We fly supplies to mountain huts and work sites that no road reaches, and helicopter hours are hard to book. We want an electric eight-rotor cargo drone that a small crew can bring by trailer, unpack and fly.

1. Cargo: 100 kg in a crate of 800 x 600 mm, up to 600 mm high, pushed in from one end and strapped down.
2. Mass: 93 kg ready to fly with batteries. Our permit covers 193 kg at take-off.
3. Power: no more than 24 kW in hover at 193 kg, for at least 7 minutes.
4. Batteries: 66.6 V nominal lithium packs, which our chargers serve. No pack over 15 kg. One person changes them in the field without tools.
5. Safety: the loss of one motor, its supply or one battery must not bring it down. The crew must be able to start it and cut its power from outside the rotors.
6. Space in use: our pads are 5 m square, and everything that turns must stay inside them.
7. Space in transport: no more than 1.9 m square and 1.45 m high, standing on its own feet. One person packs and unpacks it without tools.
8. Weather: protection to IP67.
9. Link: data and video over 5 km, with a forward view, a camera that can be aimed, obstacle sensing and precise positioning.
10. Repair: a motor or its electronics can be changed on site with hand tools.
11. Volume: 40 aircraft a year.
12. Price: this is a premium machine. Lift and dependability come before price, but we will compare offers.

---

**How much disc 24 kW asks for**

At 193 kg each rotor holds 193 x 9.81 / 8 = 237 N. I size for twice that, 480 N, to leave control in gusts. The power limit leaves 3 kW a rotor, so the propellers must be large and slow: 1,498 mm across, at about 1,550 rpm in hover. I estimate 15 N m there, which is 15 x 162 rad/s = 2.4 kW at the shaft and leaves 0.6 kW for losses. At 480 N I expect 30 N m at 2,200 rpm.

The motor drives its propeller directly. It is rated 20 N m, with 35 N m at peak, and at 45 rpm/V the peak speed takes 49 of the 66.6 V.

Four coaxial pairs with these propellers would make a simpler frame. They halve the disc area, though, which costs up to 41% more ideal power. Eight discs side by side in one plane also lose. Propellers of 1,450 mm clear each other only with motors at least 1,895 mm from the centre. A hinge can sit at most about 735 mm out if the packed width is to hold, so such an arm hangs 1,160 mm, plus 90 mm of pod. Its pivot can be only about 1,220 mm up, so the pod would hit the ground. Smaller propellers would clear it, but each 1% off the diameter costs 1% more ideal power.

So I let the discs overlap. Motors stand alternately upright and inverted on a 1,595 mm radius, with rotor planes 252 mm apart. Neighbouring discs overlap by 277 mm, and the swept square is 4,445 mm.

**An arm that folds but flies as one tube**

Detachable arms would pack smaller, but they leave eight loose arms and open plugs in the snow. I fold the arms down, 646 mm from the centre. The pin lies 39 mm under the arm's axis, so thrust presses two 56 mm sleeves together at the top and pulls on the pin. Peak thrust gives 480 x 0.949 = 456 N m, and I take 500. That is about 8 kN on a 10 mm steel pin: 4 kN a side over 9 mm bends it to 370 MPa, which steel at 30 HRC, yielding at about 700, carries.

A threaded collar could close the seam, but its preload would depend on whoever turns it. I use an over-centre lever with a linked strut, whose pin ends 2.5 mm past the line. A barrel with two thread pitches sets the preload, 0.2 mm a turn. At 1,500 N, acting 76.5 mm from the fold pin, it holds 115 N m. The drooping arm asks about 47 N m (5.6 kg at 0.85 m). A spring leaf snaps over the link's pin as a second lock.

The arms stop at 86 degrees. At 90, the blade covers of two inverted rotors would run into the side panels; 4 degrees moves them out by 66 mm.

The tubes are bought carbon, 50 x 46 mm. At the root's end, 480 N x 1.135 m over 3,480 mm³ gives 157 MPa. The cross pins sit level, on the neutral axis.

**Holding eight roots between two plates**

The hub is two 3 mm plates of 7075, 50 mm apart, with roots of the same alloy, turned from square bar, between them. With 500 N m at the fold, the root's moment is 688 N m, or 13.8 kN at each plate. Four M5 screws a face would hold roughly 4 kN by friction, so two 8 mm dowels a face take the shear: 137 MPa in the dowel and 290 MPa of bearing on the plate, which yields at about 500. Their holes are reamed through plate and root together, so no hole spacing has to match. The price is that each root belongs to its place.

**Rotors that push or pull**

Upright rotors pull on their shafts and inverted ones push, so one fixed 6203 takes thrust both ways and a 6003 floats under a wave spring. The blades pivot for packing. At peak speed each pulls outward with about 5 kN, through a 14 mm sleeve seated 2 mm deep in the seat below and the cover above. A disc spring clamps each root with 2,400 N. At the washer's 17 mm rim that resists about 40 N m of flapping; centrifugal pull must carry the rest.

The aimed camera is a bought gimbal. Its 230 g ball turns about its own centre, so even a 10 mm imbalance needs 0.02 N m of its 0.1.

**Crate below, batteries beside it**

Two bent frames of 30 x 2.5 mm tube run from under the hub down to the cradle. Set down on one of them, 193 kg puts 947 N on each of its two posts, 0.28 m outside the clamp. That is 265 N m and 193 MPa; a 1.5 mm wall would see 291 MPa and yield at 276. The thicker wall costs 1.7 kg. Six 25 mm rods make the floor, and the crate rests on all of them. Each carries 164 N, which gives 27 N m and 53 MPa, or twice that in a 2 g pull-up, against a yield of 276.

One battery would weigh 27 kg, so there are two of 13.5 kg, one on each side. Each stands in a tray whose front drops open once two plungers are drawn. Then nothing overhangs the pack.

**Two packs, eight fused arms**

Hover takes about 360 A. Each pack feeds two copper rings through its own switch, and each arm has its own 150 A fuse, so a short in an arm costs one rotor. The flight controller has two separate 12 V inputs. A hand-held transmitter starts and cuts the power. Leads run inside the arms, with a loose spiral that pays out at the fold. Slit plugs close the roots, so the hub stays sealed while arms and pods drain.

**Making forty**

Forty aircraft need 320 of most arm pieces. Hinges are milled in four set-ups. Motor mounts start as an extrusion, so ring, ears and deck share one section. Pod shells are moulded, with 2.5 mm walls and 1 degree of draft. Hub plates and walls are laser cut, the walls then bent, with reliefs where bends meet. Leg frames are bent soft and aged afterwards, at radii of at least two diameters.

The hub is built from its bottom plate up. The cradle is built on the floor and lifted into open clamps. Arms, harnesses and motors follow, then blades, lid and packs. For service, one keel screw frees the pod's guard. The controller then comes off with two screws and two plugs, and the motor with four screws and one plug.

**Check against the brief**

- Crate: met for room, with about 80 mm free on each side and 280 mm under the camera. Straps go round the floor rods.
- Ready mass 93 kg: missed. My tally is about 106 kg, so the permit leaves 87 kg for cargo, not 100. Aluminium hub plates and roots are about 10 kg of it; carbon there would save at best 4 of the 13 kg too many, but the dowels' 290 MPa could wear its holes and tapped threads would strip, so the hub stays metal. Would 85 kg of cargo a flight do for you?
- 24 kW: 66.6 V x 360 A just reaches it, with no margin. To be tested, as is the loss from overlapping discs. The 360 A leaves no room for that loss or for thin mountain air, so more efficient blades or motors must make it up. How high are your huts?
- 7 minutes: 80% of 60 Ah at 360 A is 8 minutes. To be tested.
- Packs: met, at 66.6 V and 13.5 of 15 kg, changed by hand.
- One motor lost: the hardest-worked of the other seven needs about 335 N and 21 N m, just over its continuous rating, so it lands soon. To be tested, as is flight on one pack. That pack must give all 360 A, so its maker must confirm that its protection allows it.
- Start and cut-off from outside: to be tested. The receiver aboard is bought as a set with its hand-held transmitter.
- Pad: met, 4.45 of 5 m.
- Packed size: met, 1.71 of 1.9 m square over the blade covers and 1.30 of 1.45 m high.
- Packing by hand: met for the arms, which lift with about 50 N at the motor and latch with 40 N. Folded blades would swing, so each pair must be strapped to its arm. The eight hook-and-loop straps aren't in the model yet.
- IP67: to be tested for hub, packs, plugs, controllers and motors. Varnished windings in open air would miss it, so the stators are potted, terminals included. That adds 125 g to each, 1 kg in all, and holds heat in, so the 20 N m must be tested on potted stators.
- 5 km link: the radio is rated for it. To be tested.
- Forward view, aimed camera and positioning: fitted, but a loaded crate hides the ground below the aimed camera. Do you need that view? The camera would have to move ahead of the crate.
- Obstacle sensing: to be tested, since the upper blades turn at the scanner's height. If they mask it, a mast must raise it above them.
- Repair on site: met for motor and controller. A new arm root must be reamed in place.
- Forty a year: not shown. The hours of milling and assembly must be worked out.
- Price: not costed.

The other weak spots are the arm seam, which can open in a landing above about 2.4 g (the latch must be worked out for that load), the blade roots' hold against flapping, and the leg frames in a hard landing. A blade that tears off can kill: its root's flap moment must be worked out and a rotor spun behind a guard at over 2,200 rpm, with a stronger disc spring if the root lifts. The model below has no such spring yet. A leg that folds can tip the machine with its blades turning, and a landing on one side can bend a frame from about 1.4 g, so the frames need a stronger tube or damped feet, neither of them drawn yet, and then a drop test at 193 kg. Ready mass, hover power, blade roots, legs and the potted motors' sealing and heat hold up its release.

design.py (build123d, millimetres) builds the pieces and their assembly, and ends with product, the parts list, where each made piece names the folder of its shop programs. Its other words: bodies: what moves as one, the first standing still; joins: how the copies of a body hold; joints: a tree, each at 0 in the pose drawn; stops: copies that meet at the end of a range; loops: pins that close a linkage; cables: drawn only; order: each copy with the way it comes from, and how far; show: about six seconds of the product at work; limbs: a latch, tab or flap that bends as part of its piece; carries: the load of its use; yearly: how many are made in a year; spec: the ratings, loads, sizes and flows of such a product; drives: what moves each axis; tools: tool points with their payload; balances: it walks, flies, swims or balances; tolerances: datums, sizes and fits that matter, by piece. Part 1 of 4:

FILE: design.py
"""Heavy-lift cargo octocopter: eight folding arms, rotors alternately above and below, two batteries and a cargo cradle."""

from functools import cache
from math import acos, atan2, cos, degrees, hypot, radians, sin, sqrt, tan

from build123d import *


# ---- Layout. The nose is -y. Sizes of hub, arm and pod are taken from the arm's axis. ----
ARM_COUNT, ARM_STEP, FIRST_ARM = 8, 45, 22.5
ARM_Z = 1112
FOLD_R, MOTOR_R, PROP_R = 646, 1595, 749
ANTENNA_ARMS = (0, 3)
PITCH = {3: 0.5, 4: 0.7, 5: 0.8, 6: 1, 8: 1.25}  # ISO coarse threads
CLEAR = {3: 3.4, 4: 4.5, 5: 5.5, 6: 6.6, 8: 8.5}
CLOSE_M5 = 5.3  # ISO 273 fine, for the screws that clamp the arm roots
CLINCH = {4: (5.4, 7.9, 2), 5: (6.4, 8.7, 2), 6: (8.7, 11, 4)}  # self-clinching nuts: shank, body and its height
LEAD_IN, EDGE_BREAK = 0.5, 0.3
GLUE_GAP, CLAMP_PLAY = 0.1, 0.04

# ---- Hub ----
ARM_FLAT, SIDE_FLAT, CORNER_FLAT = 325, 320, 335
HUB_HALF = 25
PLATE_T, PLATE_INSET = 3, 1
HUB_FACE = HUB_HALF + PLATE_T
HATCH_R, LID_R, LID_T = 222, 246, 3
LID_SCREW_R, LID_SCREWS, LID_EAR_R = 235, 16, 16
GASKET_T, LID_SPACER, LID_WASHER_T = 3, (4.3, 7, 2), 0.8  # the spacers stop the sponge at a third of squeeze
LID_Z = HUB_FACE + LID_SPACER[2]
WALL_T, WALL_BEND_R, WALL_FLANGE, WALL_SCREW_IN = 2, 2, 19, 12
WALL_GAP, WALL_RELIEF = 0.2, 2
BEAD_W, BEAD_H, BEAD_LAP = 4, 6, 2.5  # the sealant behind the walls
SIDE_WALL_SCREWS, CORNER_WALL_SCREWS = (-48, 48), (0,)
EAR_TIP, EAR_BASE_W, EAR_TIP_W, EAR_TIP_H, EAR_FOOT = 398, 78, 40, 23, 8
EAR_SCREW_Y, EAR_SCREW_Z, EAR_WAY_Z, EAR_WAY_D = 22, -3, 9, 16
AERIAL_R, WHIP_H, POST_D, POST_H, STUD_L = 373, 163, 25, 54, 7
SCANNER_Y, SCANNER_D, SCANNER_H, SCANNER_PCD = -135, 118, 127, 90
NOSE_CAMERA, NOSE_SCREW_Y = (112, 34, 18), 32
BALL_Y, BALL_D, BALL_DROP, BALL_SCREW_X = -180, 104, 112, 20
BALL_W, GIMBAL_NECK, GIMBAL_YOKE, TRUNNION, GIMBAL_GAP = 76, (44, 20), (47, 46), (16, 6), 0.5
PAN_RANGE, TILT_RANGE = (-160, 160), (-20, 100)
BREATHER_Y, BREATHER_D, BREATHER_L = 180, 12, 10  # under the hub, out of the rotors' wash
BUTTON_D, BUTTON_L, GROMMET_HOLE = 12, 22, 10

# ---- Inside the hub ----
# Ring bars, plugs, switches
MINUS_R, PLUS_R, BAR_W, BAR_T = 104.5, 139.5, 25, 2
SUPPORT, SUPPORT_R = (64, 16, 12), (MINUS_R + PLUS_R) / 2
BAR_Z = SUPPORT[2] - HUB_HALF
SOCKET_X, SOCKET_W, SOCKET_H, SOCKET_PIN = (95, 165), 30, 22, 6
PLUG_L, PLUG_NOSE, PLUG_GRIP = 26, 12, 0.05
LUG_Y, LUG_L, LUG_PALM, LUG_BARREL, LUG_WASHER_T = 12, 37, (20, 4), (14, 22), 0.5  # a straight tubular lug for 50 mm2
RISER, BARRIER_W, BARRIER_L = (6.4, 14, 5), 22, 54
FUSE_Y, FUSE_PITCH, FUSE_STRIP, FUSE_BODY, FUSE_WASHER_T = 24, 30, (41, 12, 1), (16, 7), 0.5
FUSE_POST = (16, 14, 10)
MODULE_X, MODULE, INLET, INLET_R = 256, (84, 80, 32), (24, 44), 272
MODULE_SCREWS = ((-30, -30), (-30, 30))
BOARD_FLAT, BOARD_T, BOARD_POST, BOARD_Z, CLINCH_HOLE = 76, 1.6, 28, 10 - HUB_FACE, 4.2
# the board's plugs: radius and angle
SIGNAL_R, PLUG_H = 68, 6
BOARD_PLUGS = {"regulator A": (62, 45), "regulator B": (62, 225), "payload regulator": (62, 315), "stop receiver": (62, 135), "switch A": (68, 0), "switch B": (68, 180), "button": (50, 90),
               "radio": (68, 90), "receiver": (68, 270), "scanner": (50, 270), "nose camera": (52, 246), "ball camera": (52, 294), "outputs": (50, 0), "controller": (50, 180)}
DAMPER_H, DECK, DECK_T, PILOT = 15, 72, 2, (46, 64, 18)
DECK_Z = BOARD_Z + BOARD_T + DAMPER_H
REGULATOR, REGULATOR_R = (40, 58, 16), 190
REGULATORS = {"regulator A": 0, "regulator B": 180, "payload regulator": 0}  # the side of the power switch that feeds each
STOP_RECEIVER = (36, 58, 16)
RADIO, RADIO_R = (56, 76, 20), 235
RECEIVER, RECEIVER_R = (48, 70, 18), 262
UNIT_SCREW = 20
POWER_D, PHASE_D, SIGNAL_D, COAX_D, MAIN_D, BRAID_T = 8, 6, 3, 2, 12, 0.8
POWER_LANE, SIGNAL_LANE, COAX_LANE = (8, -9), (0, -7), (0, -16)  # y and z of the leads in an arm

# ---- Arm ----
TUBE_D, TUBE_BORE = 50, 46
ROOT_R, ROOT_SQUARE, ROOT_BLEND, ROOT_SPIGOT, ROOT_BORE, ROOT_CORNER = 255, 130, 75, 75, 40, 3
ROOT_THREAD = 10.5
ROOT_SCREWS = [(x, y) for x in (12, 56) for y in (-20, 20)]
# The screws clamp; two dowels a face take the arm's moment, 13.8 kN at 500 N m on the fold: 137 MPa in shear, 290 MPa on the plate
ROOT_DOWELS, DOWEL, DOWEL_SUNK, DOWEL_SEAT = [(34, y) for y in (-18, 18)], (8, 12), 8, 9.5
DOWEL_HOLE = DOWEL[0] - 0.03  # one reamer runs through plate and root while they are screwed together, so each dowel is tight in both
STUB_R = ROOT_R + ROOT_SQUARE + ROOT_BLEND
ROOT_PIN_R = STUB_R + 40
SLEEVE_D, SLEEVE_L, SOCKET_DEPTH, HINGE_BORE, SLEEVE_PIN, CROSS_PIN = 56, 85, 76, 42, 52, 5
WALL_PIN_L = 5  # a cross pin ends flush with the bore, so a plug passes
END_WALL, SEAM_BEVEL = SLEEVE_L - SOCKET_DEPTH, 0.5
GUIDE_BORE, GUIDE_LIP, GUIDE_COLLAR, GUIDE_PLAY = 36, 2.5, 2, 0.2  # the leads run over these lips when the arm hangs
LAND = SLEEVE_D / 2 + 0.5
FOLD_Z, FOLD_RANGE, FOLD_PIN_D, KNUCKLE_R, KNUCKLE_TOP = -39, 86, 10, 10, 9
TONGUE_W, FORK_W, KNUCKLE_L, INNER_LUGS, OUTER_LUGS, LUG_FILLET = 20, 38, 19, 26, 40, 6.5
BUSH_D, BUSH_L, BUSH_FLANGE = 12, 8, (18, 1)
FORK_GAP = TONGUE_W + 2 * BUSH_FLANGE[1] + 0.2
LATCH_Z, LEVER_X, LINK_X, LATCH_PIN, LATCH_LUG_W, LATCH_LUG_R = 37.5, 26, -11, 5, 16, 6
KNEE, PAST_CENTRE, KNEE_R = 104, 2.5, 7.2  # shut, the link's pin lies under the line of the other two
LEVER_TAIL, LEVER_NOSE, LEVER_W, LEVER_TOP, LEVER_WEB = 153, 14, 26, 11, 4
LEVER_SLOT, LEVER_HOLE = (-68, 44, 8), (-16, 6)
EYE_W, EYE_SLOT, LINK_D, LINK_L, LINK_BODY, LINK_FLAT, EYE_BOLT_L = 6, 6.4, 10, 35, 19, 17, 25
BARREL_X, BARREL_FLATS, LEVER_WASHER_T = (-53, -26), 10, 1
LATCH_GIVE = 0.02
LINK_SPAN = hypot(KNEE - LEVER_X + LINK_X, PAST_CENTRE)
OVER_CENTRE, ANVIL_L, ANVIL_GAP = 20, 4, 1  # the link's swing until the latch is open; the floor of its slot, which it clears when the arm hangs
# The safety catch is a leaf on the lever's side that snaps over the link's pin
LINK_PIN_L, CATCH_T, CATCH_ROOT, CATCH_Z, CATCH_OPEN = 24, 0.8, -113, (2, 10.5), 4
CATCH_SLOT_L, CATCH_SLOT_W = 8, 5.3  # its lower end locks under the pin; it runs upward, since the leaf dips as the link's load bows the lever
CATCH_SCREWS, CATCH_SCREW_Z, CATCH_LOBE, CATCH_BEND_Z, CATCH_FLARE, SCALLOP = (-108, -98), 6.3, 14, -4.5, (35, 3.5, 5.5), (11, -2.5)  # the flare's angle, radius and length
PRESS_HOLE, RUN_HOLE = LATCH_PIN - 0.03, LATCH_PIN + 0.1
CLIP_R, CLIP_W, CLIP_D, CLIP_BOSS, HANGING_H = 749, 16, 57, 40, 166

# ---- Pod, as it stands upright: origin on the motor's axis, x outward ----
POD_BACK, POD_TOP, KEEL, POD_WALL, DRAFT, POD_LIP = -152, 46, -44, 2.5, 1, 2.5
POD_FILLET = 1.5  # in the inside corners of guard and hood and at the keel's root
POD_PLAN = [(88, 30, 24), (26, 84, 12), (-46, 82), (-76, 63), (-138, 63), (POD_BACK, 49)]
POD_SIDE = [(POD_BACK - 2, POD_TOP), (68, POD_TOP), (89, 25), (89, -16), (73, KEEL), (-126, KEEL), (POD_BACK - 2, -16)]
POD_SECTION = [(23, KEEL), (31, -36), (33, -30, POD_FILLET), (86, -9), (86, 31), (72, POD_TOP)]
HOOD_FRONT, HOOD_TOP, HOOD_HALF, HOOD_SHOULDER, HOOD_BEVEL = -84, 72, 50, 55, 6
MOUNT_BACK, MOUNT_FRONT, MOUNT_TOP, MOUNT_DECK, MOUNT_HALF = POD_BACK + 4, 40, 36, 5, 42
MOUNT_RING, MOUNT_RAW_BORE, MOUNT_EAR, MOUNT_SLIT = 57, 49.2, (18, 41), 2
TUBE_END, CLAMP_START, YOKE, NOTCH_Z = -46, -128, 9, 16
CLAMP_SCREWS, CLAMP_SCREW_Z, LOCATOR_X = (-104, -64), -34, -84
BULB_Y, MOUNT_HEAD_Z = 37, 26
HOOD_SCREWS = [(x, y) for x in (-76, 34) for y in (-BULB_Y, BULB_Y)]
DRIVER_X, DRIVER_HALF, DRIVER_CORNER, DRIVER_SCREW, DRIVER_GAP = (-146, -90), 56, 12, (-110, 36), 0.5
DRIVER_LEG, FINS, FIN_PITCH, FIN_GAP, FIN_H = (-130, -17), 7, 6.5, 3.5, 15
LEAD_Y, POD_PLUG, POD_PLUG_NOSE, LEAD_PITCH, PHASE_PITCH = 50, (32, 12), (26, 8), 14, 9
TERMINAL_X, TERMINAL_L, TERMINAL_Z = -29, 28, 48

# ---- Motor ----
# Bearings, base, stator
FIXED_BEARING, BEARING = (17, 40, 12), (17, 35, 10)  # a 6203 takes the thrust both ways; a 6003 floats
BEARING_Z = (MOUNT_TOP - 2, 75)
WAVE_SPRING, WAVE_FITTED, WAVE_SUNK = (28.5, 34.5, 0.4), 2, 0.3  # 3.5 high when free: it presses with 70 N
BASE_D, BASE_T, BASE_SHOULDER, BASE_TUBE, BASE_TOP = 88, 9, 56, 44, 89.5
BASE_SCREWS = [(x, y) for x in (-19, 19) for y in (-33, 33)]
STATOR_D, STATOR_Z, SLOTS, POLES = 146, (57, 83), 36, 42
MOTOR_D, RING_BORE, RING_Z, MAGNET_T = 162, 153, (52, 92), 3
BELL_TOP, BELL_T, BELL_BORE, BELL_SPIGOT, BELL_SHOULDER, CROWN_D, CROWN_WALL = 102, 4, 144, 7, 95, 140, 8
VENTS, VENT_R, VENT = 18, 62.5, (18, 10)
SHAFT_HEAD, SHAFT_SHOULDER, SHAFT_PILOT, HEAD_PCD = (44, 7), 22, 8, 32
END_WASHER, END_STUD, M8_RELIEF, JOURNAL_SHORT = (22, 3), 14, (6.2, 2), 0.5
STATOR_KEY, STATOR_KEY_Z, RING_PIN, RING_PINS = (4, 6), 66, (3, 8), 3
TIGHT, BOND_GAP = 0.02, 0.04  # a side

# ---- Propeller ----
PIVOT_Y, PROP_Z, BLADE_ROOT_T, BLADE_ROOT_D, BLADE_PAD, BLADE_PAD_W = 50, 126, 14, 40, 44, 28
BLADE_WASHER, BLADE_SLEEVE_D, SLEEVE_SEAT = (34, 1.5), 14, 2
# DIN 2093 A 28, 2.15 high when free: it presses with 2400 N, which holds 40 N m of flap moment. Ground root, washers and seats stray 0.15 of its 0.65 of travel
DISC_SPRING, DISC_FITTED = (14.2, 28, 1.5), 1.75
SEAT_TOP = PROP_Z - BLADE_ROOT_T / 2 - BLADE_WASHER[1]
SPRING_Z = 2 * PROP_Z - SEAT_TOP
COVER_Z, COVER_T, SEAT_SCREW_Z = SPRING_Z + DISC_FITTED, 8, 111.5
BLADE_RANGE, BLADE_FOLD, BLADE_EDGE, BLADE_NOSE = (-125, 145), 86, 1.2, 0.3
# A rotor lifts 240 N with 15 N m at 1550 rpm, and 480 N with 30 N m at 2200 rpm.
# from the pivot: span, leading edge, trailing edge, thickness, pitch angle, droop
BLADE = [(9, 17, 17, 13, 0, 0), (30, 19, 20, 13, 0, 0), (52, 23, 30, 13, 7, 0), (82, 27, 50, 11, 17, 0), (120, 31, 68, 9, 22, 0), (180, 31, 66, 7, 21.5, 0), (260, 29, 58, 6, 18.5, 0),
         (360, 26, 50, 5, 15.5, 0), (480, 22, 44, 4.2, 13, 1), (600, 14, 40, 3.5, 11, 4), (668, 6, 38, 3, 10, 7), (PROP_R - PIVOT_Y - 1, -4, 36, 2.6, 9.5, 9)]

# ---- Legs and cradle. A leg's own frame leans with it: x outward, z up along the leg. ----
LEG_D, LEG_WALL, LEG_LEAN, LEG_X, FLOOR_Z = 30, 2.5, 7.5, 480, 18.5
CRADLE_Y, WAIST_Y, KNEE_V, WAIST_V, CROSS_Z = 450, 245, 334, 516, 1043
LEG_BEND_R, SHOULDER_R, SPLICE_L = 60, 115, 100
ROD_D, ROD_WALL, ROD_COUNT, ROD_PITCH, BAR_V = 25, 1.2, 6, 146, 596
TEE_L, TEE_D, TEE_FLARE, TEE_SEAT, TEE_SPLIT, CAP_L, COLLAR_L = 58, 31, 46, 29, 0.5, 44, 20
PANEL, PANEL_R, PANEL_V, PANEL_U, PANEL_T = (950, 372), 55, 174, 22, 2
PANEL_SCREWS = [(s * y, v) for s in (-1, 1) for y, v in ((CRADLE_Y, 70), (CRADLE_Y, 185), (CRADLE_Y, 300), (ROD_PITCH, 0))]
RIVET_NUT = (6, 8, 7, 0.5)  # body and its length as set, head and its height
CLAMP_X, CLAMP_W, CLAMP_TOP, CLAMP_HALF, CLAMP_BOLT_Y, CLAMP_SPLIT = 200, 30, (-16, 74), 32, 24, 0.5
CLAMP_EAR, CLAMP_CROWN, CLAMP_BOLT_L = 15, 21, 25
CLAMP_HOLES = [(x, y) for x in (-8, 8) for y in (24, 64)]
TRAY_T, TRAY_IN, TRAY_OUT, TRAY_V, TRAY_HALF, TRAY_END = 2, -38, 128, (640, 822), 262, 152
TRAY_POST_Y, POST_SADDLE, TRAY_FLANGE, TRAY_WINDOWS = 139, ROD_D / 2 + 3.5, 26, ((0, 200, 100), (-184, 44, 70), (184, 44, 70))
# The front drops like an oven's door
FRONT_U, FRONT_T, FRONT_HALF, FRONT_LIP, FRONT_SCREW_IN, FRONT_PIVOT, FRONT_RANGE = 133, 1.5, 160, (120, 10), 5, 14, 85
CHEEK_W, CHEEK_T, CHEEK_GAP, DOOR_BUSH, DOOR_PAD, DOOR_PAD_V = 30, 6, 0.5, (4.3, 8, 12), (6, 200, 12), 740
PLUNGER_D, PLUNGER_STROKE, PLUNGER_BODY, PLUNGER_KNOB = 5, 6, (10, 9), (16, 8)
DOOR_PIN, DOOR_PIN_R, DOOR_SLOT_W = (4, 10), 11, 4.4
TIE_T, TIE_V, TIE_IN, TIE_END, TIE_SCREWS, STRAP_SCREW_U = 8, 812, 133, 108, (142, 215), 95
BATTERY_U, BATTERY_HALF, BATTERY_H, BATTERY_CAP, BATTERY_CORNER, BATTERY_PAD, BATTERY_BAND = (-36, 129), 125, 342, 48, 16, 7, 22


# ---- Helpers ----
UP, DOWN, OUT, IN, LEFT, RIGHT = (0, 0, 1), (0, 0, -1), (1, 0, 0), (-1, 0, 0), (0, 1, 0), (0, -1, 0)
ON, UNDER = (Align.CENTER, Align.CENTER, Align.MIN), (Align.CENTER, Align.CENTER, Align.MAX)


def at(x, y, z, way=UP):
    """A place whose z points out of the work, toward a screw's head."""
    return Plane((x, y, z), z_dir=way).location


def polar(r, angle):
    return r * cos(radians(angle)), r * sin(radians(angle))


def outline(points, plane=Plane.XY):
    """A sketch through corners (x, y), or (x, y, radius) where they are rounded."""
    if sum(a[0] * b[1] - a[1] * b[0] for a, b in zip(points, points[1:] + points[:1])) < 0:
        points = points[::-1]
    with BuildSketch(plane) as shape:
        Polygon(*[p[:2] for p in points], align=None)
        for p in points:
            if len(p) > 2:
                fillet(shape.vertices().sort_by_distance((*p[:2], 0))[0], p[2])
    return shape.sketch


def both_sides(half, axis=1):
    """Half an outline, followed by its mirror image."""
    return half + [tuple(-v if k == axis else v for k, v in enumerate(p)) for p in half[::-1] if p[axis]]


def shrunk(sketch, wall):
    if not wall:
        return sketch
    with BuildSketch(Plane(sketch.face())) as inner:
        add(Plane(sketch.face()).to_local_coords(sketch.face()))
        offset(amount=-wall, kind=Kind.INTERSECTION)
    return inner.sketch


def block(x, y, z, mode=Mode.ADD):
    """A box between pairs of coordinates."""
    with Locations((sum(x) / 2, sum(y) / 2, sum(z) / 2)):
        Box(abs(x[1] - x[0]), abs(y[1] - y[0]), abs(z[1] - z[0]), mode=mode)


def boss(d, height, *places):
    with Locations(*places):
        Cylinder(d / 2, height, align=ON)


def drill(d, depth, *places):
    with Locations(*places):
        Cylinder(d / 2, depth, align=UNDER, mode=Mode.SUBTRACT)


def tap(d, depth, *places):
    """A blind thread, drilled two pitches deeper."""
    drill(d, depth, *places)
    drill(d - PITCH[d], depth + 2 * PITCH[d], *places)


def countersink(d, *places):
    """For ISO 10642 heads."""
    with Locations(*places):
        Cone(d / 2, 1.12 * d, 0.62 * d, align=UNDER, mode=Mode.SUBTRACT)


def lathe(profile, axis=Axis.Z, mode=Mode.ADD):
    """Revolves corners (radius, place along the axis)."""
    revolve(outline(profile, Plane.XZ) if axis == Axis.Z else outline([(p[1], p[0], *p[2:]) for p in profile], Plane.XZ), axis, mode=mode)


def relief(size, shoulder, axis=Axis.Z):
    """A thread's run-out (diameter, width) under a shoulder."""
    r, width = size[0] / 2, size[1]
    lathe([(r, shoulder), (r + 2, shoulder), (r + 2, shoulder - width), (r, shoulder - width)], axis, Mode.SUBTRACT)


def bush_profile(bore, d, z0, z1, edge=0.3):
    return [(bore / 2, z0), (d / 2 - edge, z0), (d / 2, z0 + edge), (d / 2, z1 - edge), (d / 2 - edge, z1), (bore / 2, z1)]


def thread(d, place, depth, male=False, pitch=None):
    """A bought unit's thread, from a place into the piece."""
    return {"male": male, "d": d, "pitch": pitch or PITCH[d], "from": list(place.position), "to": list((place * Pos(0, 0, -depth)).position)}


# ---- Standard parts ----
HEX_KEY = {"cap": {3: 2.5, 4: 3, 5: 4, 6: 5, 8: 6}, "button": {3: 2, 4: 2.5, 5: 3, 6: 4}, "flat": {4: 2.5, 5: 3, 6: 4, 8: 5}, "set": {5: 2.5}}


@cache
def make_screw(kind, d, length):
    """ISO 4762 cap, ISO 7380 button, ISO 10642 flat and ISO 4026 set screws."""
    r, cap = d / 2, {3: 2.75, 4: 3.5, 5: 4.25, 6: 5, 8: 6.5}[d]
    dome = 0.95 * d if d < 6 else 5.25
    head = {"cap": [(r, 0), (cap, 0), (cap, 0.9 * d), (cap - 0.1 * d, d)], "button": [(r, 0), (dome, 0), (dome, 0.08 * d), (0.9 * dome, 0.22 * d), (0.4 * dome, 0.55 * d)],
            "flat": [(r, -0.62 * d), (1.12 * d, 0)], "set": [(r, 0)]}[kind]
    with BuildPart() as screw:
        lathe([(0, -length), (0.76 * r, -length), (r, 0.12 * d - length), *head, (0, head[-1][1])])
        with BuildSketch(Plane.XY.offset(head[-1][1])):
            RegularPolygon(HEX_KEY[kind][d] / 2, 6, major_radius=False)
        extrude(amount=-0.4 * d, mode=Mode.SUBTRACT)
    return screw.part


@cache
def make_clinch_nut(d):
    shank, body, height = CLINCH[d]
    with BuildPart() as nut:
        lathe([(d / 2, -0.9), (shank / 2, -0.9), (shank / 2, 0), (body / 2, 0), (body / 2, height), (d / 2, height)])
    return nut.part


@cache
def make_rivet_nut():
    body, length, head, height = RIVET_NUT
    with BuildPart() as nut:
        lathe([(2, -length), (body / 2, -length), (body / 2, 0), (head / 2, 0), (head / 2, height), (2.2, height), (2.2, -3), (2, -3)])
    return nut.part


@cache
def make_nut(d, flats, height, collar=0):
    with BuildPart() as nut:
        with BuildSketch():
            RegularPolygon(flats / 2, 6, major_radius=False)
        extrude(amount=height)
        if collar:
            boss(0.9 * flats, collar, (0, 0, height))
        drill(d, height + collar, (0, 0, height + collar))
    return nut.part


@cache
def make_pin(d, length, bore=0):
    with BuildPart() as pin:
        lathe(bush_profile(bore, d, 0, length, LEAD_IN))
    return pin.part


@cache
def make_ring(bore, d, length):
    with BuildPart() as ring:
        boss(d, length, (0, 0, 0))
        drill(bore, length, (0, 0, length))
    return ring.part


# ---- Hub ----
ARM_ANGLES = [FIRST_ARM + ARM_STEP * k for k in range(ARM_COUNT)]
SIDES, CORNERS = (0, 180, 270, 90), (45, 135, 225, 315)
LID_ANGLES = [(k + 0.5) * 360 / LID_SCREWS for k in range(LID_SCREWS)]
LEG_CLAMPS = [Pos(x, y, CROSS_Z - ARM_Z) * Rot(0, 0, 180 * (y > 0)) for x in (-CLAMP_X, CLAMP_X) for y in (-WAIST_Y, WAIST_Y)]
UNITS = {"Regulator": [(BOARD_PLUGS[name][1], REGULATOR_R) for name in REGULATORS], "Stop receiver": [(BOARD_PLUGS["stop receiver"][1], REGULATOR_R)],
         "Radio": [(90, RADIO_R)], "Receiver": [(270, RECEIVER_R)]}


def turned(angles, points):
    return [tuple((Rot(0, 0, a) * Pos(*p, 0)).position)[:2] for a in angles for p in points]


ROOT_HOLES = turned(ARM_ANGLES, [(ROOT_R + x, y) for x, y in ROOT_SCREWS])
DOWEL_HOLES = turned(ARM_ANGLES, [(ROOT_R + x, y) for x, y in ROOT_DOWELS])
WALL_HOLES = turned(SIDES, [(SIDE_FLAT - WALL_SCREW_IN, y) for y in SIDE_WALL_SCREWS]) + turned(CORNERS, [(CORNER_FLAT - WALL_SCREW_IN, y) for y in CORNER_WALL_SCREWS])
LID_HOLES = [polar(LID_SCREW_R, a) for a in LID_ANGLES]
LEG_CLAMP_HOLES = [tuple((clamp * Pos(*p, 0)).position)[:2] for clamp in LEG_CLAMPS for p in CLAMP_HOLES]
SUPPORT_HOLES = turned(CORNERS, [(SUPPORT_R, 0)])
BOARD_HOLES = turned(SIDES, [(BOARD_POST, BOARD_POST)])
BOARD_RIM_HOLES = [polar(BOARD_FLAT - 6, a - ARM_STEP / 4) for a in ARM_ANGLES]
STANDOFF_HOLES = BOARD_HOLES + BOARD_RIM_HOLES
UNIT_HOLES = turned(SIDES[:2], [(MODULE_X + x, y) for x, y in MODULE_SCREWS]) + [p for unit in UNITS.values() for a, r in unit for p in turned([a], [(r, -UNIT_SCREW), (r, UNIT_SCREW)])]
BALL_HOLES = [(x, BALL_Y) for x in (-BALL_SCREW_X, BALL_SCREW_X)]
SCANNER_HOLES = [polar(SCANNER_PCD / 2, a) for a in (90, 210, 330)]


def hub_outline():
    with BuildSketch() as plan:
        RegularPolygon(ARM_FLAT - PLATE_INSET, ARM_COUNT, major_radius=False)
        Rectangle(2 * (SIDE_FLAT - PLATE_INSET), 2 * (SIDE_FLAT - PLATE_INSET), mode=Mode.INTERSECT)
        fillet(plan.vertices(), 6)
    return plan.sketch


def pierce(d, thickness, points):
    drill(d, thickness, *[(*p, thickness) for p in points])


@cache
def make_bottom_plate():
    with BuildPart() as plate:
        extrude(hub_outline(), PLATE_T)
        pierce(CLOSE_M5, PLATE_T, ROOT_HOLES)
        pierce(DOWEL_HOLE, PLATE_T, DOWEL_HOLES)
        pierce(CLEAR[5], PLATE_T, LEG_CLAMP_HOLES)
        pierce(BREATHER_D + 0.2, PLATE_T, [(0, BREATHER_Y)])
        pierce(CLEAR[4], PLATE_T, WALL_HOLES + LID_HOLES + UNIT_HOLES + BALL_HOLES + SUPPORT_HOLES)
        pierce(CLINCH_HOLE, PLATE_T, STANDOFF_HOLES)  # for self-clinching M3 standoffs
        pierce(GROMMET_HOLE, PLATE_T, [(0, BALL_Y)])
        with BuildSketch():
            with Locations((-INLET_R, 0), (INLET_R, 0)):
                RectangleRounded(INLET[0] + 1, INLET[1] + 1, 4.5)
        extrude(amount=PLATE_T, mode=Mode.SUBTRACT)
    return plate.part


@cache
def make_top_plate():
    with BuildPart() as plate:
        extrude(hub_outline(), PLATE_T)
        pierce(2 * HATCH_R, PLATE_T, [(0, 0)])
        pierce(CLOSE_M5, PLATE_T, ROOT_HOLES)
        pierce(DOWEL_HOLE, PLATE_T, DOWEL_HOLES)
        pierce(CLEAR[4], PLATE_T, WALL_HOLES + LID_HOLES)
    return plate.part


@cache
def make_lid():
    with BuildPart() as lid:
        with BuildSketch() as plan:
            Circle(LID_R)
            with Locations(*LID_HOLES):
                Circle(LID_EAR_R)
            fillet([v for v in plan.vertices() if abs(hypot(v.X, v.Y) - LID_R) < 0.01 and abs(v.Y) > 1], 4)
        extrude(amount=LID_T)
        pierce(CLEAR[4], LID_T, LID_HOLES + [(x, y + SCANNER_Y) for x, y in SCANNER_HOLES])
        pierce(GROMMET_HOLE, LID_T, [(0, SCANNER_Y)])
    return lid.part


@cache
def make_lid_gasket():
    with BuildPart() as gasket:
        boss(2 * LID_R - 2, GASKET_T, (0, 0, 0))
        pierce(2 * HATCH_R + 2, GASKET_T, [(0, 0)])
        pierce(LID_SPACER[1], GASKET_T, LID_HOLES)
    return gasket.part


def wall_sizes(flat):
    """Half the middle face and the length of a wing, outside and to sharp corners, and half a flange."""
    turn = radians(FIRST_ARM)
    half = (ARM_FLAT - flat * cos(turn)) / sin(turn)
    wing = flat * sin(turn) - half * cos(turn) - TUBE_D / 2 - WALL_GAP
    return half, wing, round(half) - 10


def rim_wall(flat, screws, holes):
    """A channel with two wings that reach the arm roots. Its outer face is x = 0; holes are (y, z, d)."""
    half, wing, flange = wall_sizes(flat)
    outer, corner = WALL_BEND_R + WALL_T, half - WALL_T * tan(radians(FIRST_ARM / 2))
    tip = Vector(0, half) + Vector(polar(wing, 90 + FIRST_ARM))
    back = tip - Vector(polar(WALL_T, FIRST_ARM))
    plan = [(0, half, outer), (tip.X, tip.Y), (back.X, back.Y), (-WALL_T, corner, WALL_BEND_R)]
    lip = [(0, HUB_HALF, outer), (-WALL_FLANGE, HUB_HALF), (-WALL_FLANGE, HUB_HALF - WALL_T), (-WALL_T, HUB_HALF - WALL_T, WALL_BEND_R)]
    with BuildPart() as wall:
        extrude(outline(both_sides(plan)), HUB_HALF, both=True)
        for s in (-1, 1):
            block((-WALL_T, 0), (-flange - WALL_RELIEF, flange + WALL_RELIEF), (s * (HUB_HALF - outer - 1), s * HUB_HALF), Mode.SUBTRACT)
        extrude(outline(both_sides(lip), Plane.XZ), flange, both=True)
        drill(CLINCH[4][0], 2 * HUB_HALF, *[(-WALL_SCREW_IN, y, HUB_HALF) for y in screws])
        for y, z, d in holes:
            drill(d, WALL_T, at(0, y, z, OUT))
    return wall.part


NOSE_WALL_HOLES = [(-NOSE_SCREW_Y, 0, CLEAR[4]), (0, 0, GROMMET_HOLE), (NOSE_SCREW_Y, 0, CLEAR[4])]
TAIL_WALL_HOLES = [(0, 0, BUTTON_D + 0.2)]
CORNER_WALL_HOLES = [(-EAR_SCREW_Y, EAR_SCREW_Z, CLEAR[4]), (0, EAR_WAY_Z, GROMMET_HOLE), (EAR_SCREW_Y, EAR_SCREW_Z, CLEAR[4])]


@cache
def make_side_wall():
    return rim_wall(SIDE_FLAT, SIDE_WALL_SCREWS, [])


@cache
def make_nose_wall():
    return rim_wall(SIDE_FLAT, SIDE_WALL_SCREWS, NOSE_WALL_HOLES)


@cache
def make_tail_wall():
    return rim_wall(SIDE_FLAT, SIDE_WALL_SCREWS, TAIL_WALL_HOLES)


@cache
def make_corner_wall():
    return rim_wall(CORNER_FLAT, CORNER_WALL_SCREWS, CORNER_WALL_HOLES)


def sealant(flat):
    """A bead behind a wall. It runs along both plates, over the bend reliefs and up both roots, and fills their round corners."""
    half, wing, flange = wall_sizes(flat)
    along, inward, slant = Vector(polar(1, 90 + FIRST_ARM)), Vector(polar(1, 180 + FIRST_ARM)), tan(radians(FIRST_ARM / 2))
    tip, back = Vector(0, half) + along * wing + inward * WALL_T, WALL_T + BEAD_W
    joint = [tuple(tip + along * a + inward * b)[:2] for a, b in ((-BEAD_W, 0), (BEAD_W, 0), (BEAD_W, BEAD_W), (-BEAD_W, BEAD_W))]
    band = [(-WALL_FLANGE, 0), (-WALL_FLANGE, flange), (-WALL_T, flange), (-WALL_T, half - WALL_T * slant, WALL_BEND_R), *joint[1:3], (-back, half - back * slant), (-back, flange + BEAD_W),
            (-WALL_FLANGE - BEAD_LAP, flange + BEAD_W), (-WALL_FLANGE - BEAD_LAP, 0)]
    with BuildPart() as bead:
        for z in (-HUB_HALF, HUB_HALF - BEAD_H):
            extrude(outline(band, Plane.XY.offset(z)), BEAD_H)
        extrude(outline(joint), HUB_HALF, both=True)
        with BuildSketch(Plane((-flat, 0, 0), x_dir=along, z_dir=-inward)):
            RectangleRounded(TUBE_D, 2 * HUB_HALF, ROOT_CORNER)
        extrude(amount=EAR_TIP, mode=Mode.SUBTRACT)
        mirror(about=Plane.XZ)
    return bead.part


@cache
def make_side_sealant():
    return sealant(SIDE_FLAT)


@cache
def make_corner_sealant():
    return sealant(CORNER_FLAT)


EAR_L, EAR_AERIAL, EAR_LOW = EAR_TIP - CORNER_FLAT, AERIAL_R - CORNER_FLAT, 4 - HUB_HALF


@cache
def make_antenna_ear():
    with BuildPart() as ear:
        extrude(outline(both_sides([(0, EAR_BASE_W / 2), (EAR_FOOT, EAR_BASE_W / 2), (EAR_L, EAR_TIP_W / 2, 6)])), HUB_HALF, both=True)
        side = [(0, HUB_HALF), (EAR_L, HUB_HALF), (EAR_L, HUB_HALF - EAR_TIP_H), (EAR_FOOT, EAR_LOW), (0, EAR_LOW)]
        extrude(outline(side, Plane.XZ), EAR_BASE_W, both=True, mode=Mode.INTERSECT)
        drill(EAR_WAY_D, EAR_AERIAL + 5, at(0, 0, EAR_WAY_Z, IN))
        drill(6, HUB_HALF - EAR_WAY_Z, (EAR_AERIAL, 0, HUB_HALF))
        tap(4, 10, *[at(0, y, EAR_SCREW_Z, IN) for y in (-EAR_SCREW_Y, EAR_SCREW_Y)])
    return ear.part


LUG_SEATS = {r: (sqrt(r**2 - LUG_Y**2), y) for r, y in ((MINUS_R, LUG_Y), (PLUS_R, -LUG_Y))}
FUSE_X = sqrt(PLUS_R**2 - FUSE_Y**2)
# the clinch nuts of each ring, by their thread: M6 for the packs' lugs and M5 for the arms' fuses
BAR_NUTS = {MINUS_R: {6: turned(SIDES[:2], [LUG_SEATS[MINUS_R]])}, PLUS_R: {6: turned(SIDES[:2], [LUG_SEATS[PLUS_R]]), 5: turned(ARM_ANGLES, [(FUSE_X, FUSE_Y)])}}


def bus_ring(r):
    """It takes a pin of each arm's socket, and its clinch nuts."""
    with BuildPart() as ring:
        boss(2 * r + BAR_W, BAR_T, (0, 0, 0))
        pierce(2 * r - BAR_W, BAR_T, [(0, 0)])
        pierce(SOCKET_PIN + 0.2, BAR_T, turned(ARM_ANGLES, [(r, 0)]))
        pierce(CLEAR[4], BAR_T, turned(CORNERS, [(r, 0)]))
        for d, seats in BAR_NUTS[r].items():
            pierce(CLINCH[d][0], BAR_T, seats)
    return ring.part


@cache
def make_plus_bar():
    return bus_ring(PLUS_R)


@cache
def make_minus_bar():
    return bus_ring(MINUS_R)


@cache
def make_lug_barrier():
    """A trough that carries a minus lug over the plus ring. The riser stands in its eye, and the lug's barrel keys it."""
    floor, trough = RISER[2] - 0.2, LUG_BARREL[0] / 2 + 0.4
    with BuildPart() as barrier:
        boss(BARRIER_W, floor, (0, 0, 0))
        block((0, BARRIER_L), (-BARRIER_W / 2, BARRIER_W / 2), (0, floor))
        for s in (-1, 1):
            block((LUG_L - LUG_BARREL[1] + 1, BARRIER_L), (s * trough, s * BARRIER_W / 2), (floor, floor + LUG_BARREL[0]))
        pierce(RISER[1] + 0.5, floor, [(0, 0)])
    return barrier.part


SUPPORT_THREADS = [(r - SUPPORT_R, 0) for r in (MINUS_R, SUPPORT_R, PLUS_R)]


@cache
def make_bar_support():
    with BuildPart() as support:
        with BuildSketch():
            RectangleRounded(*SUPPORT[:2], 3)
        extrude(amount=SUPPORT[2])
        pierce(4, SUPPORT[2], SUPPORT_THREADS)
    return support.part


@cache
def make_interface_board():
    with BuildPart() as board:
        with BuildSketch():
            RegularPolygon(BOARD_FLAT, ARM_COUNT, major_radius=False)
        extrude(amount=BOARD_T)
        pierce(3.2, BOARD_T, STANDOFF_HOLES)
    return board.part


@cache
def make_controller_deck():
    with BuildPart() as deck:
        with BuildSketch():
            RectangleRounded(DECK, DECK, 6)
            Circle(10, mode=Mode.SUBTRACT)
        extrude(amount=DECK_T)
        pierce(CLEAR[3], DECK_T, BOARD_HOLES)
        pierce(CLEAR[4], DECK_T, [(0, -UNIT_SCREW), (0, UNIT_SCREW)])
    return deck.part


# ---- Bought units of the hub ----
UNIT_THREADS = [at(0, y, 0, DOWN) for y in (-UNIT_SCREW, UNIT_SCREW)]
MODULE_THREADS = [at(*p, 0, DOWN) for p in MODULE_SCREWS]
SCANNER_THREADS = [at(*p, 0, DOWN) for p in SCANNER_HOLES]
NOSE_THREADS = [at(0, y, 0, IN) for y in (-NOSE_SCREW_Y, NOSE_SCREW_Y)]
BALL_THREADS = [at(x, 0, 0) for x in (-BALL_SCREW_X, BALL_SCREW_X)]
UNIT_THREAD_L = 8


@cache
def make_unit(size, fins=0):
    """A cased electronic unit that is screwed on from below."""
    with BuildPart() as unit:
        with BuildSketch():
            RectangleRounded(*size[:2], 4)
        extrude(amount=size[2])
        chamfer(unit.edges().group_by(Axis.Z)[-1], 1)
        for k in range(fins):
            x = 5 * (k - (fins - 1) / 2)
            block((x - 1.5, x + 1.5), (-14, 14), (size[2] - 4, size[2]), Mode.SUBTRACT)
        drill(4, UNIT_THREAD_L, *UNIT_THREADS)
    return unit.part


@cache
def make_power_switch():
    """Its keyed battery inlet reaches down through the bottom plate."""
    with BuildPart() as unit:
        with BuildSketch():
            RectangleRounded(*MODULE[:2], 4)
        extrude(amount=MODULE[2])
        with BuildSketch(Pos(INLET_R - MODULE_X, 0)):
            RectangleRounded(*INLET, 4)
        extrude(amount=-PLATE_T - 3)
        with BuildSketch(Pos(INLET_R - MODULE_X, 0, -PLATE_T - 3)):
            add(plug_nose(INLET[0] - 6, INLET[1] - 6))
        extrude(amount=PLUG_NOSE, mode=Mode.SUBTRACT)
        for k in range(6):
            block((6 * k, 6 * k + 3), (-26, 26), (MODULE[2] - 5, MODULE[2]), Mode.SUBTRACT)
        drill(4, UNIT_THREAD_L, *MODULE_THREADS)
    return unit.part


def plug_nose(w, h, plane=Plane.XY, key=4):
    """Two cut corners key it."""
    return outline(both_sides([(-w / 2, h / 2), (w / 2 - key, h / 2), (w / 2, h / 2 - key)]), plane)


@cache
def make_battery_plug():
    with BuildPart() as plug:
        with BuildSketch():
            RectangleRounded(*INLET, 4)
        extrude(amount=-PLUG_L)
        extrude(plug_nose(INLET[0] - 6 + PLUG_GRIP, INLET[1] - 6 + PLUG_GRIP), PLUG_NOSE)
    return plug.part


ARM_PLUG_PLANE = Plane((SOCKET_X[1], 0, 0), x_dir=UP, z_dir=IN)
BAR_TOP = BAR_Z + BAR_T
FUSE_THREAD = at(FUSE_X + FUSE_PITCH, FUSE_Y, BAR_TOP)


@cache
def make_arm_socket():
    """Its minus pin is soldered into the inner ring, and an insulating peg steadies it in the outer. Plus comes only from the fuse, to the screw terminal at its side."""
    (length, width, height), (x, y, _) = FUSE_POST, FUSE_THREAD.position
    with BuildPart() as socket:
        block(SOCKET_X, (-SOCKET_W / 2, SOCKET_W / 2), (BAR_TOP, BAR_TOP + SOCKET_H))
        boss(SOCKET_PIN, BAR_T + 2, *[(r, 0, BAR_Z - 2) for r in (MINUS_R, PLUS_R)])
        block((x - length / 2, SOCKET_X[1]), (0, y), (BAR_TOP - height, BAR_TOP))
        block((x - length / 2, x + length / 2), (y - width / 2, y + width / 2), (BAR_TOP - height, BAR_TOP))
        drill(5, UNIT_THREAD_L, FUSE_THREAD)
        extrude(plug_nose(SOCKET_H - 6, SOCKET_W - 6, ARM_PLUG_PLANE), PLUG_NOSE, mode=Mode.SUBTRACT)
    return socket.part


@cache
def make_arm_plug():
    with BuildPart() as plug:
        with BuildSketch(ARM_PLUG_PLANE):
            RectangleRounded(SOCKET_H, SOCKET_W, 3)
        extrude(amount=-PLUG_L)
        extrude(plug_nose(SOCKET_H - 6 + PLUG_GRIP, SOCKET_W - 6 + PLUG_GRIP, ARM_PLUG_PLANE), PLUG_NOSE)
    return plug.part


@cache
def make_cable_lug():
    (width, thick), (d, length) = LUG_PALM, LUG_BARREL
    with BuildPart() as lug:
        boss(width, thick, (0, 0, 0))
        extrude(outline(both_sides([(0, width / 2), (width / 2, width / 2), (LUG_L - length, d / 2), (LUG_L - length, 0)])), thick)
        boss(d, length, at(LUG_L - length, 0, d / 2, OUT))
        pierce(RISER[0], thick, [(0, 0)])
    return lug.part


@cache
def make_arm_fuse():
    """A bolt-down fuse; the origin is its first eye."""
    length, width, thick = FUSE_STRIP
    with BuildPart() as fuse:
        with BuildSketch(Pos(FUSE_PITCH / 2, 0)):
            RectangleRounded(length, width, 3)
        extrude(amount=thick)
        block(((FUSE_PITCH - FUSE_BODY[0]) / 2, (FUSE_PITCH + FUSE_BODY[0]) / 2), (-width / 2, width / 2), (thick, thick + FUSE_BODY[1]))
        pierce(CLEAR[5], thick, [(0, 0), (FUSE_PITCH, 0)])
    return fuse.part


@cache
def make_breather():
    """A screw-in vent: air passes its cap's windows and a membrane, water does not."""
    with BuildPart() as vent:
        lathe([(3, -BREATHER_L), (BREATHER_D / 2, -BREATHER_L), (BREATHER_D / 2, 0), (8.5, 0), (8.5, 7, 1.5), (0, 7), (0, 2), (3, 2)])
        with Locations((0, 0, 3.5)):
            Box(20, 4, 2, mode=Mode.SUBTRACT)
            Box(4, 20, 2, mode=Mode.SUBTRACT)
    return vent.part


@cache
def make_grommet():
    with BuildPart() as grommet:
        r, lip = GROMMET_HOLE / 2, GROMMET_HOLE / 2 + 1.5
        lathe([(COAX_D / 2, 1.5), (lip, 1.5), (lip, 0), (r, 0), (r, -WALL_T), (lip, -WALL_T), (lip, -WALL_T - 1.5), (COAX_D / 2, -WALL_T - 1.5)])
    return grommet.part


@cache
def make_damper():
    with BuildPart() as damper:
        lathe([(0, -7), (1.5, -7), (1.5, 0), (4, 0), (4, 2), (3, DAMPER_H / 2), (4, DAMPER_H - 2), (4, DAMPER_H), (1.5, DAMPER_H), (1.5, DAMPER_H - 5), (0, DAMPER_H - 5)])
    return damper.part


@cache
def make_pillar():
    with BuildPart() as pillar:
        with BuildSketch():
            RegularPolygon(4, 6, major_radius=False)
        extrude(amount=2 * HUB_HALF)
        drill(4, 12, at(0, 0, 2 * HUB_HALF), at(0, 0, 0, DOWN))
    return pillar.part


@cache
def make_scanner():
    r = SCANNER_D / 2
    with BuildPart() as scanner:
        lathe([(0, 0), (r, 0), (r, 12), (r - 9, 19), (r - 9, 23), (r - 1, 27), (r - 4, SCANNER_H, 9), (0, SCANNER_H)])
        drill(4, UNIT_THREAD_L, *SCANNER_THREADS)
    return scanner.part


@cache
def make_nose_camera():
    width, height, depth = NOSE_CAMERA
    with BuildPart() as camera:
        with BuildSketch(Plane.YZ):
            RectangleRounded(width, height, 11)
        extrude(amount=depth - 3)
        chamfer(camera.edges().group_by(Axis.X)[-1], 2)
        lenses = [(-38, 20, 13), (0, 26, 12), (38, 20, 13)]
        for y, rim, glass in lenses:
            boss(rim, 3, at(depth - 3, y, 0, OUT))
            drill(glass, 4, at(depth, y, 0, OUT))
        drill(4, UNIT_THREAD_L, *NOSE_THREADS)
    return camera.part


@cache
def make_gimbal_base():
    neck, drop = GIMBAL_NECK
    with BuildPart() as base:
        lathe([(0, 0), (30, 0), (30, 6 - drop), (neck / 2, -drop), (0, -drop)])
        drill(TRUNNION[0] + 0.05, TRUNNION[1], at(0, 0, -drop, DOWN))
        drill(4, UNIT_THREAD_L, *BALL_THREADS)
    return base.part


@cache
def make_gimbal_yoke():
    """It pans in the base, and its round cheeks carry the ball."""
    r, (neck, drop), (reach, top), cheek = BALL_D / 2, GIMBAL_NECK, GIMBAL_YOKE, BALL_W / 2 + GIMBAL_GAP
    with BuildPart() as yoke:
        extrude(outline(both_sides([(16, -top), (22, -BALL_DROP)], 0), Plane.YZ), reach, both=True)
        lathe([(0, -top), (reach, -top, 8), (reach, -BALL_DROP), (0, -BALL_DROP)], mode=Mode.INTERSECT)
        with Locations((0, 0, -BALL_DROP)):
            Sphere(r)
        block((-cheek, cheek), (-r, r), (-BALL_DROP - r, r + 2 - BALL_DROP), Mode.SUBTRACT)
        boss(neck, top - drop - GIMBAL_GAP, (0, 0, -top))
        boss(TRUNNION[0], TRUNNION[1] + GIMBAL_GAP, (0, 0, -drop - GIMBAL_GAP))
        drill(TRUNNION[0] + 0.05, TRUNNION[1], *[at(s * cheek, 0, -BALL_DROP, (-s, 0, 0)) for s in (-1, 1)])
    return yoke.part


@cache
def make_ball_camera():
    """The ball tilts in the yoke."""
    r = BALL_D / 2
    with BuildPart() as camera:
        with Locations((0, 0, -BALL_DROP)):
            Sphere(r, rotation=(0, 90, 0))
            Box(BALL_W, BALL_D, BALL_D, mode=Mode.INTERSECT)
        boss(TRUNNION[0], TRUNNION[1] + GIMBAL_GAP, *[at(s * BALL_W / 2, 0, -BALL_DROP, (s, 0, 0)) for s in (-1, 1)])
        with BuildSketch(Plane.XZ * Pos(0, -BALL_DROP)):
            RectangleRounded(58, 44, 12)
        extrude(amount=r + 8)
        for x, z, d in ((-14, 9, 12), (-14, -9, 12), (11, 0, 22)):
            drill(d, 4, at(x, -r - 8, z - BALL_DROP, RIGHT))
    return camera.part


@cache
def make_aerial(foot, tip, height):
    """Whips and positioning posts, on a hollow M6 stud for their coaxial lead."""
    with BuildPart() as aerial:
        lathe([(0, -STUD_L), (3, -STUD_L), (3, 0), (foot / 2, 0), (foot / 2, 18), (tip / 2, height, 2), (0, height)])
    return aerial.part


@cache
def make_arming_button():
    with BuildPart() as button:
        lathe([(0, -BUTTON_L), (5, -BUTTON_L), (5, -12), (BUTTON_D / 2, -12), (BUTTON_D / 2, 0), (8, 0), (8, 1), (7, 2), (4.5, 2), (4.5, 4), (0, 4)])
    return button.part


# ---- Arm ----
ROOT_CONE = ROOT_SQUARE + ROOT_BLEND
ROOT_L = ROOT_CONE + ROOT_SPIGOT

ROOT_DIAGONAL = (TUBE_D / 2 - ROOT_CORNER) * sqrt(2) + ROOT_CORNER + 0.2
SPIGOT_R = TUBE_BORE / 2 - GLUE_GAP
ROOT_PROFILE = [(SPIGOT_R - LEAD_IN, ROOT_L), (SPIGOT_R, ROOT_L - LEAD_IN), (SPIGOT_R, ROOT_CONE), (TUBE_D / 2 - 0.2, ROOT_CONE), (ROOT_DIAGONAL, ROOT_SQUARE)]
ROOT_THREADS = [at(x, y, s * HUB_HALF, (0, 0, s)) for s in (1, -1) for x, y in ROOT_SCREWS]
DOWEL_SEATS = [at(x, y, s * HUB_HALF, (0, 0, s)) for s in (1, -1) for x, y in ROOT_DOWELS]


@cache
def make_arm_root():
    """Square between the plates, blending to the round stub."""
    with BuildPart() as root:
        with BuildSketch(Plane.YZ):
            RectangleRounded(TUBE_D, 2 * HUB_HALF, ROOT_CORNER)
        extrude(amount=ROOT_L)
        lathe([(ROOT_BORE / 2, ROOT_L), *ROOT_PROFILE, (ROOT_DIAGONAL, 0), (ROOT_BORE / 2, 0)], Axis.X, Mode.INTERSECT)
        tap(5, ROOT_THREAD, *ROOT_THREADS)
        drill(DOWEL_HOLE, DOWEL_SEAT, *DOWEL_SEATS)
        drill(CROSS_PIN, TUBE_D, at(ROOT_PIN_R - ROOT_R, TUBE_D / 2, 0, LEFT))
    return root.part


def root_seal(ways):
    """A soft plug, slit to each hole, that closes round the finished harness and shuts the root's bore; ways are (y, z, d)."""
    r, land, length = ROOT_BORE / 2 - 1, ROOT_BORE / 2 + 1.3, 14
    with BuildPart() as seal:
        lathe([(0, -2), (r + 4, -2), (r + 4, 0), (r, 0), (r, 1), (land, 2), (land, length - 4), (r, length), (0, length)], Axis.X)
        for y, z, d in ways:
            drill(d, length + 2, at(length, y, z, OUT))
    return seal.part


ARM_WAYS = [(*POWER_LANE, POWER_D), (-POWER_LANE[0], POWER_LANE[1], POWER_D), (*SIGNAL_LANE, SIGNAL_D)]


@cache
def make_root_seal():
    return root_seal(ARM_WAYS)


@cache
def make_antenna_root_seal():
    return root_seal([*ARM_WAYS, (*COAX_LANE, COAX_D)])


def carbon_tube(start, end, pins, holes=()):
    """Stock 50 x 46 tube between two radii, with level cross pins and upright holes (radius, diameter, depth)."""
    with BuildPart() as tube:
        lathe(bush_profile(TUBE_BORE, TUBE_D, 0, end - start), Axis.X)
        drill(CROSS_PIN, TUBE_D, *[at(r - start, TUBE_D / 2, 0, LEFT) for r in pins])
        for r, d, depth in holes:
            drill(d, depth, at(r - start, 0, -TUBE_D / 2, DOWN))
    return tube.part


LOCATOR_HOLE = (MOTOR_R + LOCATOR_X, 5.1, TUBE_D)


@cache
def make_stub_tube():
    return carbon_tube(STUB_R, FOLD_R - END_WALL, [ROOT_PIN_R, FOLD_R - SLEEVE_PIN])


@cache
def make_arm_tube():
    return carbon_tube(FOLD_R + END_WALL, MOTOR_R + TUBE_END, [FOLD_R + SLEEVE_PIN], [LOCATOR_HOLE])


@cache
def make_antenna_arm_tube():
    return carbon_tube(FOLD_R + END_WALL, MOTOR_R + TUBE_END, [FOLD_R + SLEEVE_PIN], [LOCATOR_HOLE, (CLIP_R, 6, TUBE_D / 2)])


SLEEVE_SOCKET = [(TUBE_D / 2 + GLUE_GAP + LEAD_IN, SLEEVE_L), (TUBE_D / 2 + GLUE_GAP, SLEEVE_L - LEAD_IN), (TUBE_D / 2 + GLUE_GAP, END_WALL), (HINGE_BORE / 2, END_WALL), (HINGE_BORE / 2, SEAM_BEVEL), (HINGE_BORE / 2 + SEAM_BEVEL, 0)]


def sleeve(way):
    """Adds the round sleeve of a hinge half, which lies from the seam toward way, and bores it."""
    with Locations(Plane((way * KNUCKLE_L, 0, 0), x_dir=DOWN, z_dir=(way, 0, 0))):
        Cylinder(SLEEVE_D / 2, SLEEVE_L - KNUCKLE_L, align=ON)
    lathe([(radius, way * x) for radius, x in [(0, SLEEVE_L), *SLEEVE_SOCKET, (0, 0)]], Axis.X, Mode.SUBTRACT)


def lug_section(width, x):
    """The sleeve with the rib for the knuckle under it and that for the latch on top."""
    with BuildSketch(Plane.YZ.offset(x)) as section:
        Circle(SLEEVE_D / 2)
        Rectangle(width, KNUCKLE_R - FOLD_Z, align=(Align.CENTER, Align.MAX))
        Rectangle(LATCH_LUG_W, LATCH_Z + LATCH_LUG_R + 1, align=(Align.CENTER, Align.MIN))
        fillet([v for v in section.vertices() if abs(hypot(v.X, v.Y) - SLEEVE_D / 2) < 0.01 and abs(v.Y) > 1], LUG_FILLET)
    return section.sketch


def stop_point(along):
    """A point of the tongue's nose, on which the floor of the fork lands when the arm hangs."""
    x, z, _ = (Rot(0, 0, -FOLD_RANGE) * Pos(along, -LAND - FOLD_Z)).position
    return x, z + FOLD_Z


def hanging_link():
    """How far the link points above the level when the arm hangs."""
    x, z, _ = (Rot(0, 0, -FOLD_RANGE) * Pos(LEVER_X, LATCH_Z - FOLD_Z)).position - (LINK_X, LATCH_Z - FOLD_Z)
    reach, crank = hypot(x, z), hypot(KNEE, PAST_CENTRE)
    return atan2(z, x) + acos((LINK_SPAN**2 + reach**2 - crank**2) / (2 * LINK_SPAN * reach))


LINK_DROOP = degrees(atan2(PAST_CENTRE, KNEE - LEVER_X + LINK_X))
LINK_RANGE = round(180 + LINK_DROOP - degrees(hanging_link()), 1)
ANVIL_Z = round(LATCH_Z - LINK_D / 2 - (LINK_X + ANVIL_L) * tan(hanging_link()) - ANVIL_GAP, 1)
EYE_POCKET = [(-INNER_LUGS - 5, EYE_SLOT / 2), (-ANVIL_L, EYE_SLOT / 2, 2.6)]


def lug_side(way, length, pin_x, knuckle):
    """The side view of a half's lugs: the knuckle reaches over the seam, and the latch lug stands round its pin."""
    flat = sqrt(KNUCKLE_R**2 - KNUCKLE_TOP**2)
    with BuildSketch(Plane.XZ) as side:
        add(outline([(0, LAND), (0, FOLD_Z + KNUCKLE_TOP), (-way * flat, FOLD_Z + KNUCKLE_TOP), *knuckle, (way * 11, FOLD_Z - KNUCKLE_R, 5), (way * 13, -LAND, 5.5),
                     (way * KNUCKLE_L, -LAND), (way * KNUCKLE_L, 0), (way * length, 0), (way * length, LAND)]))
        with Locations((0, FOLD_Z)):
            Circle(KNUCKLE_R)
        with Locations((0, FOLD_Z + KNUCKLE_TOP)):
            Rectangle(2 * KNUCKLE_R, 2, align=(Align.MIN if way < 0 else Align.MAX, Align.MIN), mode=Mode.SUBTRACT)
        with Locations((pin_x, LATCH_Z)):
            Circle(LATCH_LUG_R)
            Rectangle(2 * LATCH_LUG_R, LATCH_Z - LAND, align=(Align.CENTER, Align.MAX))
        if way < 0:
            add(outline([(pin_x, LAND), (0, LAND), (0, LATCH_Z + LATCH_LUG_R, 5), (pin_x, LATCH_Z + LATCH_LUG_R)]))
        fillet([v for v in side.vertices() if abs(v.Y - LAND) < 0.01 and 8 < way * v.X < length - 1], 5.5)
    return side.sketch


@cache
def make_inner_hinge():
    nose = [(KNUCKLE_R * cos(radians(20)), FOLD_Z + KNUCKLE_R * sin(radians(20))), stop_point(2), stop_point(10), (stop_point(10)[0], FOLD_Z - KNUCKLE_R)]
    with BuildPart() as half:
        extrude(lug_section(TONGUE_W, -INNER_LUGS), SLEEVE_L)
        extrude(lug_side(-1, INNER_LUGS, LINK_X, nose), SLEEVE_D, both=True, mode=Mode.INTERSECT)
        sleeve(-1)
        block((-INNER_LUGS, 0), (-EYE_SLOT / 2, EYE_SLOT / 2), (ANVIL_Z, 2 * LATCH_Z), Mode.SUBTRACT)
        extrude(outline(both_sides(EYE_POCKET), Plane.XY.offset(LAND)), LATCH_Z, mode=Mode.SUBTRACT)
        drill(BUSH_D, TONGUE_W, at(0, TONGUE_W / 2, FOLD_Z, LEFT))
        drill(PRESS_HOLE, LATCH_LUG_W, at(LINK_X, LATCH_LUG_W / 2, LATCH_Z, LEFT))
        drill(CROSS_PIN, SLEEVE_D, at(-SLEEVE_PIN, SLEEVE_D / 2, 0, LEFT))
    return half.part


@cache
def make_outer_hinge():
    with BuildPart() as half:
        extrude(lug_section(FORK_W, OUTER_LUGS), -SLEEVE_L)
        extrude(lug_side(1, OUTER_LUGS, LEVER_X, [(0, FOLD_Z - KNUCKLE_R)]), SLEEVE_D, both=True, mode=Mode.INTERSECT)
        sleeve(1)
        block((0, OUTER_LUGS), (-FORK_GAP / 2, FORK_GAP / 2), (-LAND, 2 * FOLD_Z), Mode.SUBTRACT)
        block((-2 * KNUCKLE_R, 0), (-FORK_GAP / 2, FORK_GAP / 2), (0, 2 * FOLD_Z), Mode.SUBTRACT)
        drill(FOLD_PIN_D, FORK_W, at(0, FORK_W / 2, FOLD_Z, LEFT))
        drill(RUN_HOLE, LATCH_LUG_W, at(LEVER_X, LATCH_LUG_W / 2, LATCH_Z, LEFT))
        drill(CROSS_PIN, SLEEVE_D, at(SLEEVE_PIN, SLEEVE_D / 2, 0, LEFT))
    return half.part


@cache
def make_lead_guide():
    """It lines the bore of a hinge half from the seam, at x = 0, and keeps the leads off the metal. Its collar lies behind the end wall."""
    r, seat, collar, back = GUIDE_BORE / 2, HINGE_BORE / 2 - GUIDE_PLAY, TUBE_BORE / 2 - 2 * GUIDE_PLAY, END_WALL + GUIDE_COLLAR
    with BuildPart() as guide:
        lathe([(r, back, GUIDE_LIP), (r, SEAM_BEVEL, GUIDE_LIP), (seat, SEAM_BEVEL), (seat, END_WALL), (collar, END_WALL), (collar, back)], Axis.X)
    return guide.part


FOLD_PIN_R, FOLD_PIN_HEAD, FOLD_PIN_L = FOLD_PIN_D / 2 - 0.02, (15, 3), FORK_W + 11
FOLD_PIN_PROFILE = [(3.2, -FOLD_PIN_L), (4, 0.8 - FOLD_PIN_L), (4, 0.5 - FORK_W), (FOLD_PIN_R - LEAD_IN, 0.5 - FORK_W), (FOLD_PIN_R, 1 - FORK_W), (FOLD_PIN_R, 0), (FOLD_PIN_HEAD[0] / 2, 0), (FOLD_PIN_HEAD[0] / 2, FOLD_PIN_HEAD[1])]


@cache
def make_fold_pin():
    """An M8 locknut holds it; two flats on the head take a spanner."""
    with BuildPart() as pin:
        lathe([(0, -FOLD_PIN_L), *FOLD_PIN_PROFILE, (0, FOLD_PIN_HEAD[1])])
        relief(M8_RELIEF, 0.5 - FORK_W)
        Box(13, 20, 2 * FOLD_PIN_L, mode=Mode.INTERSECT)
    return pin.part
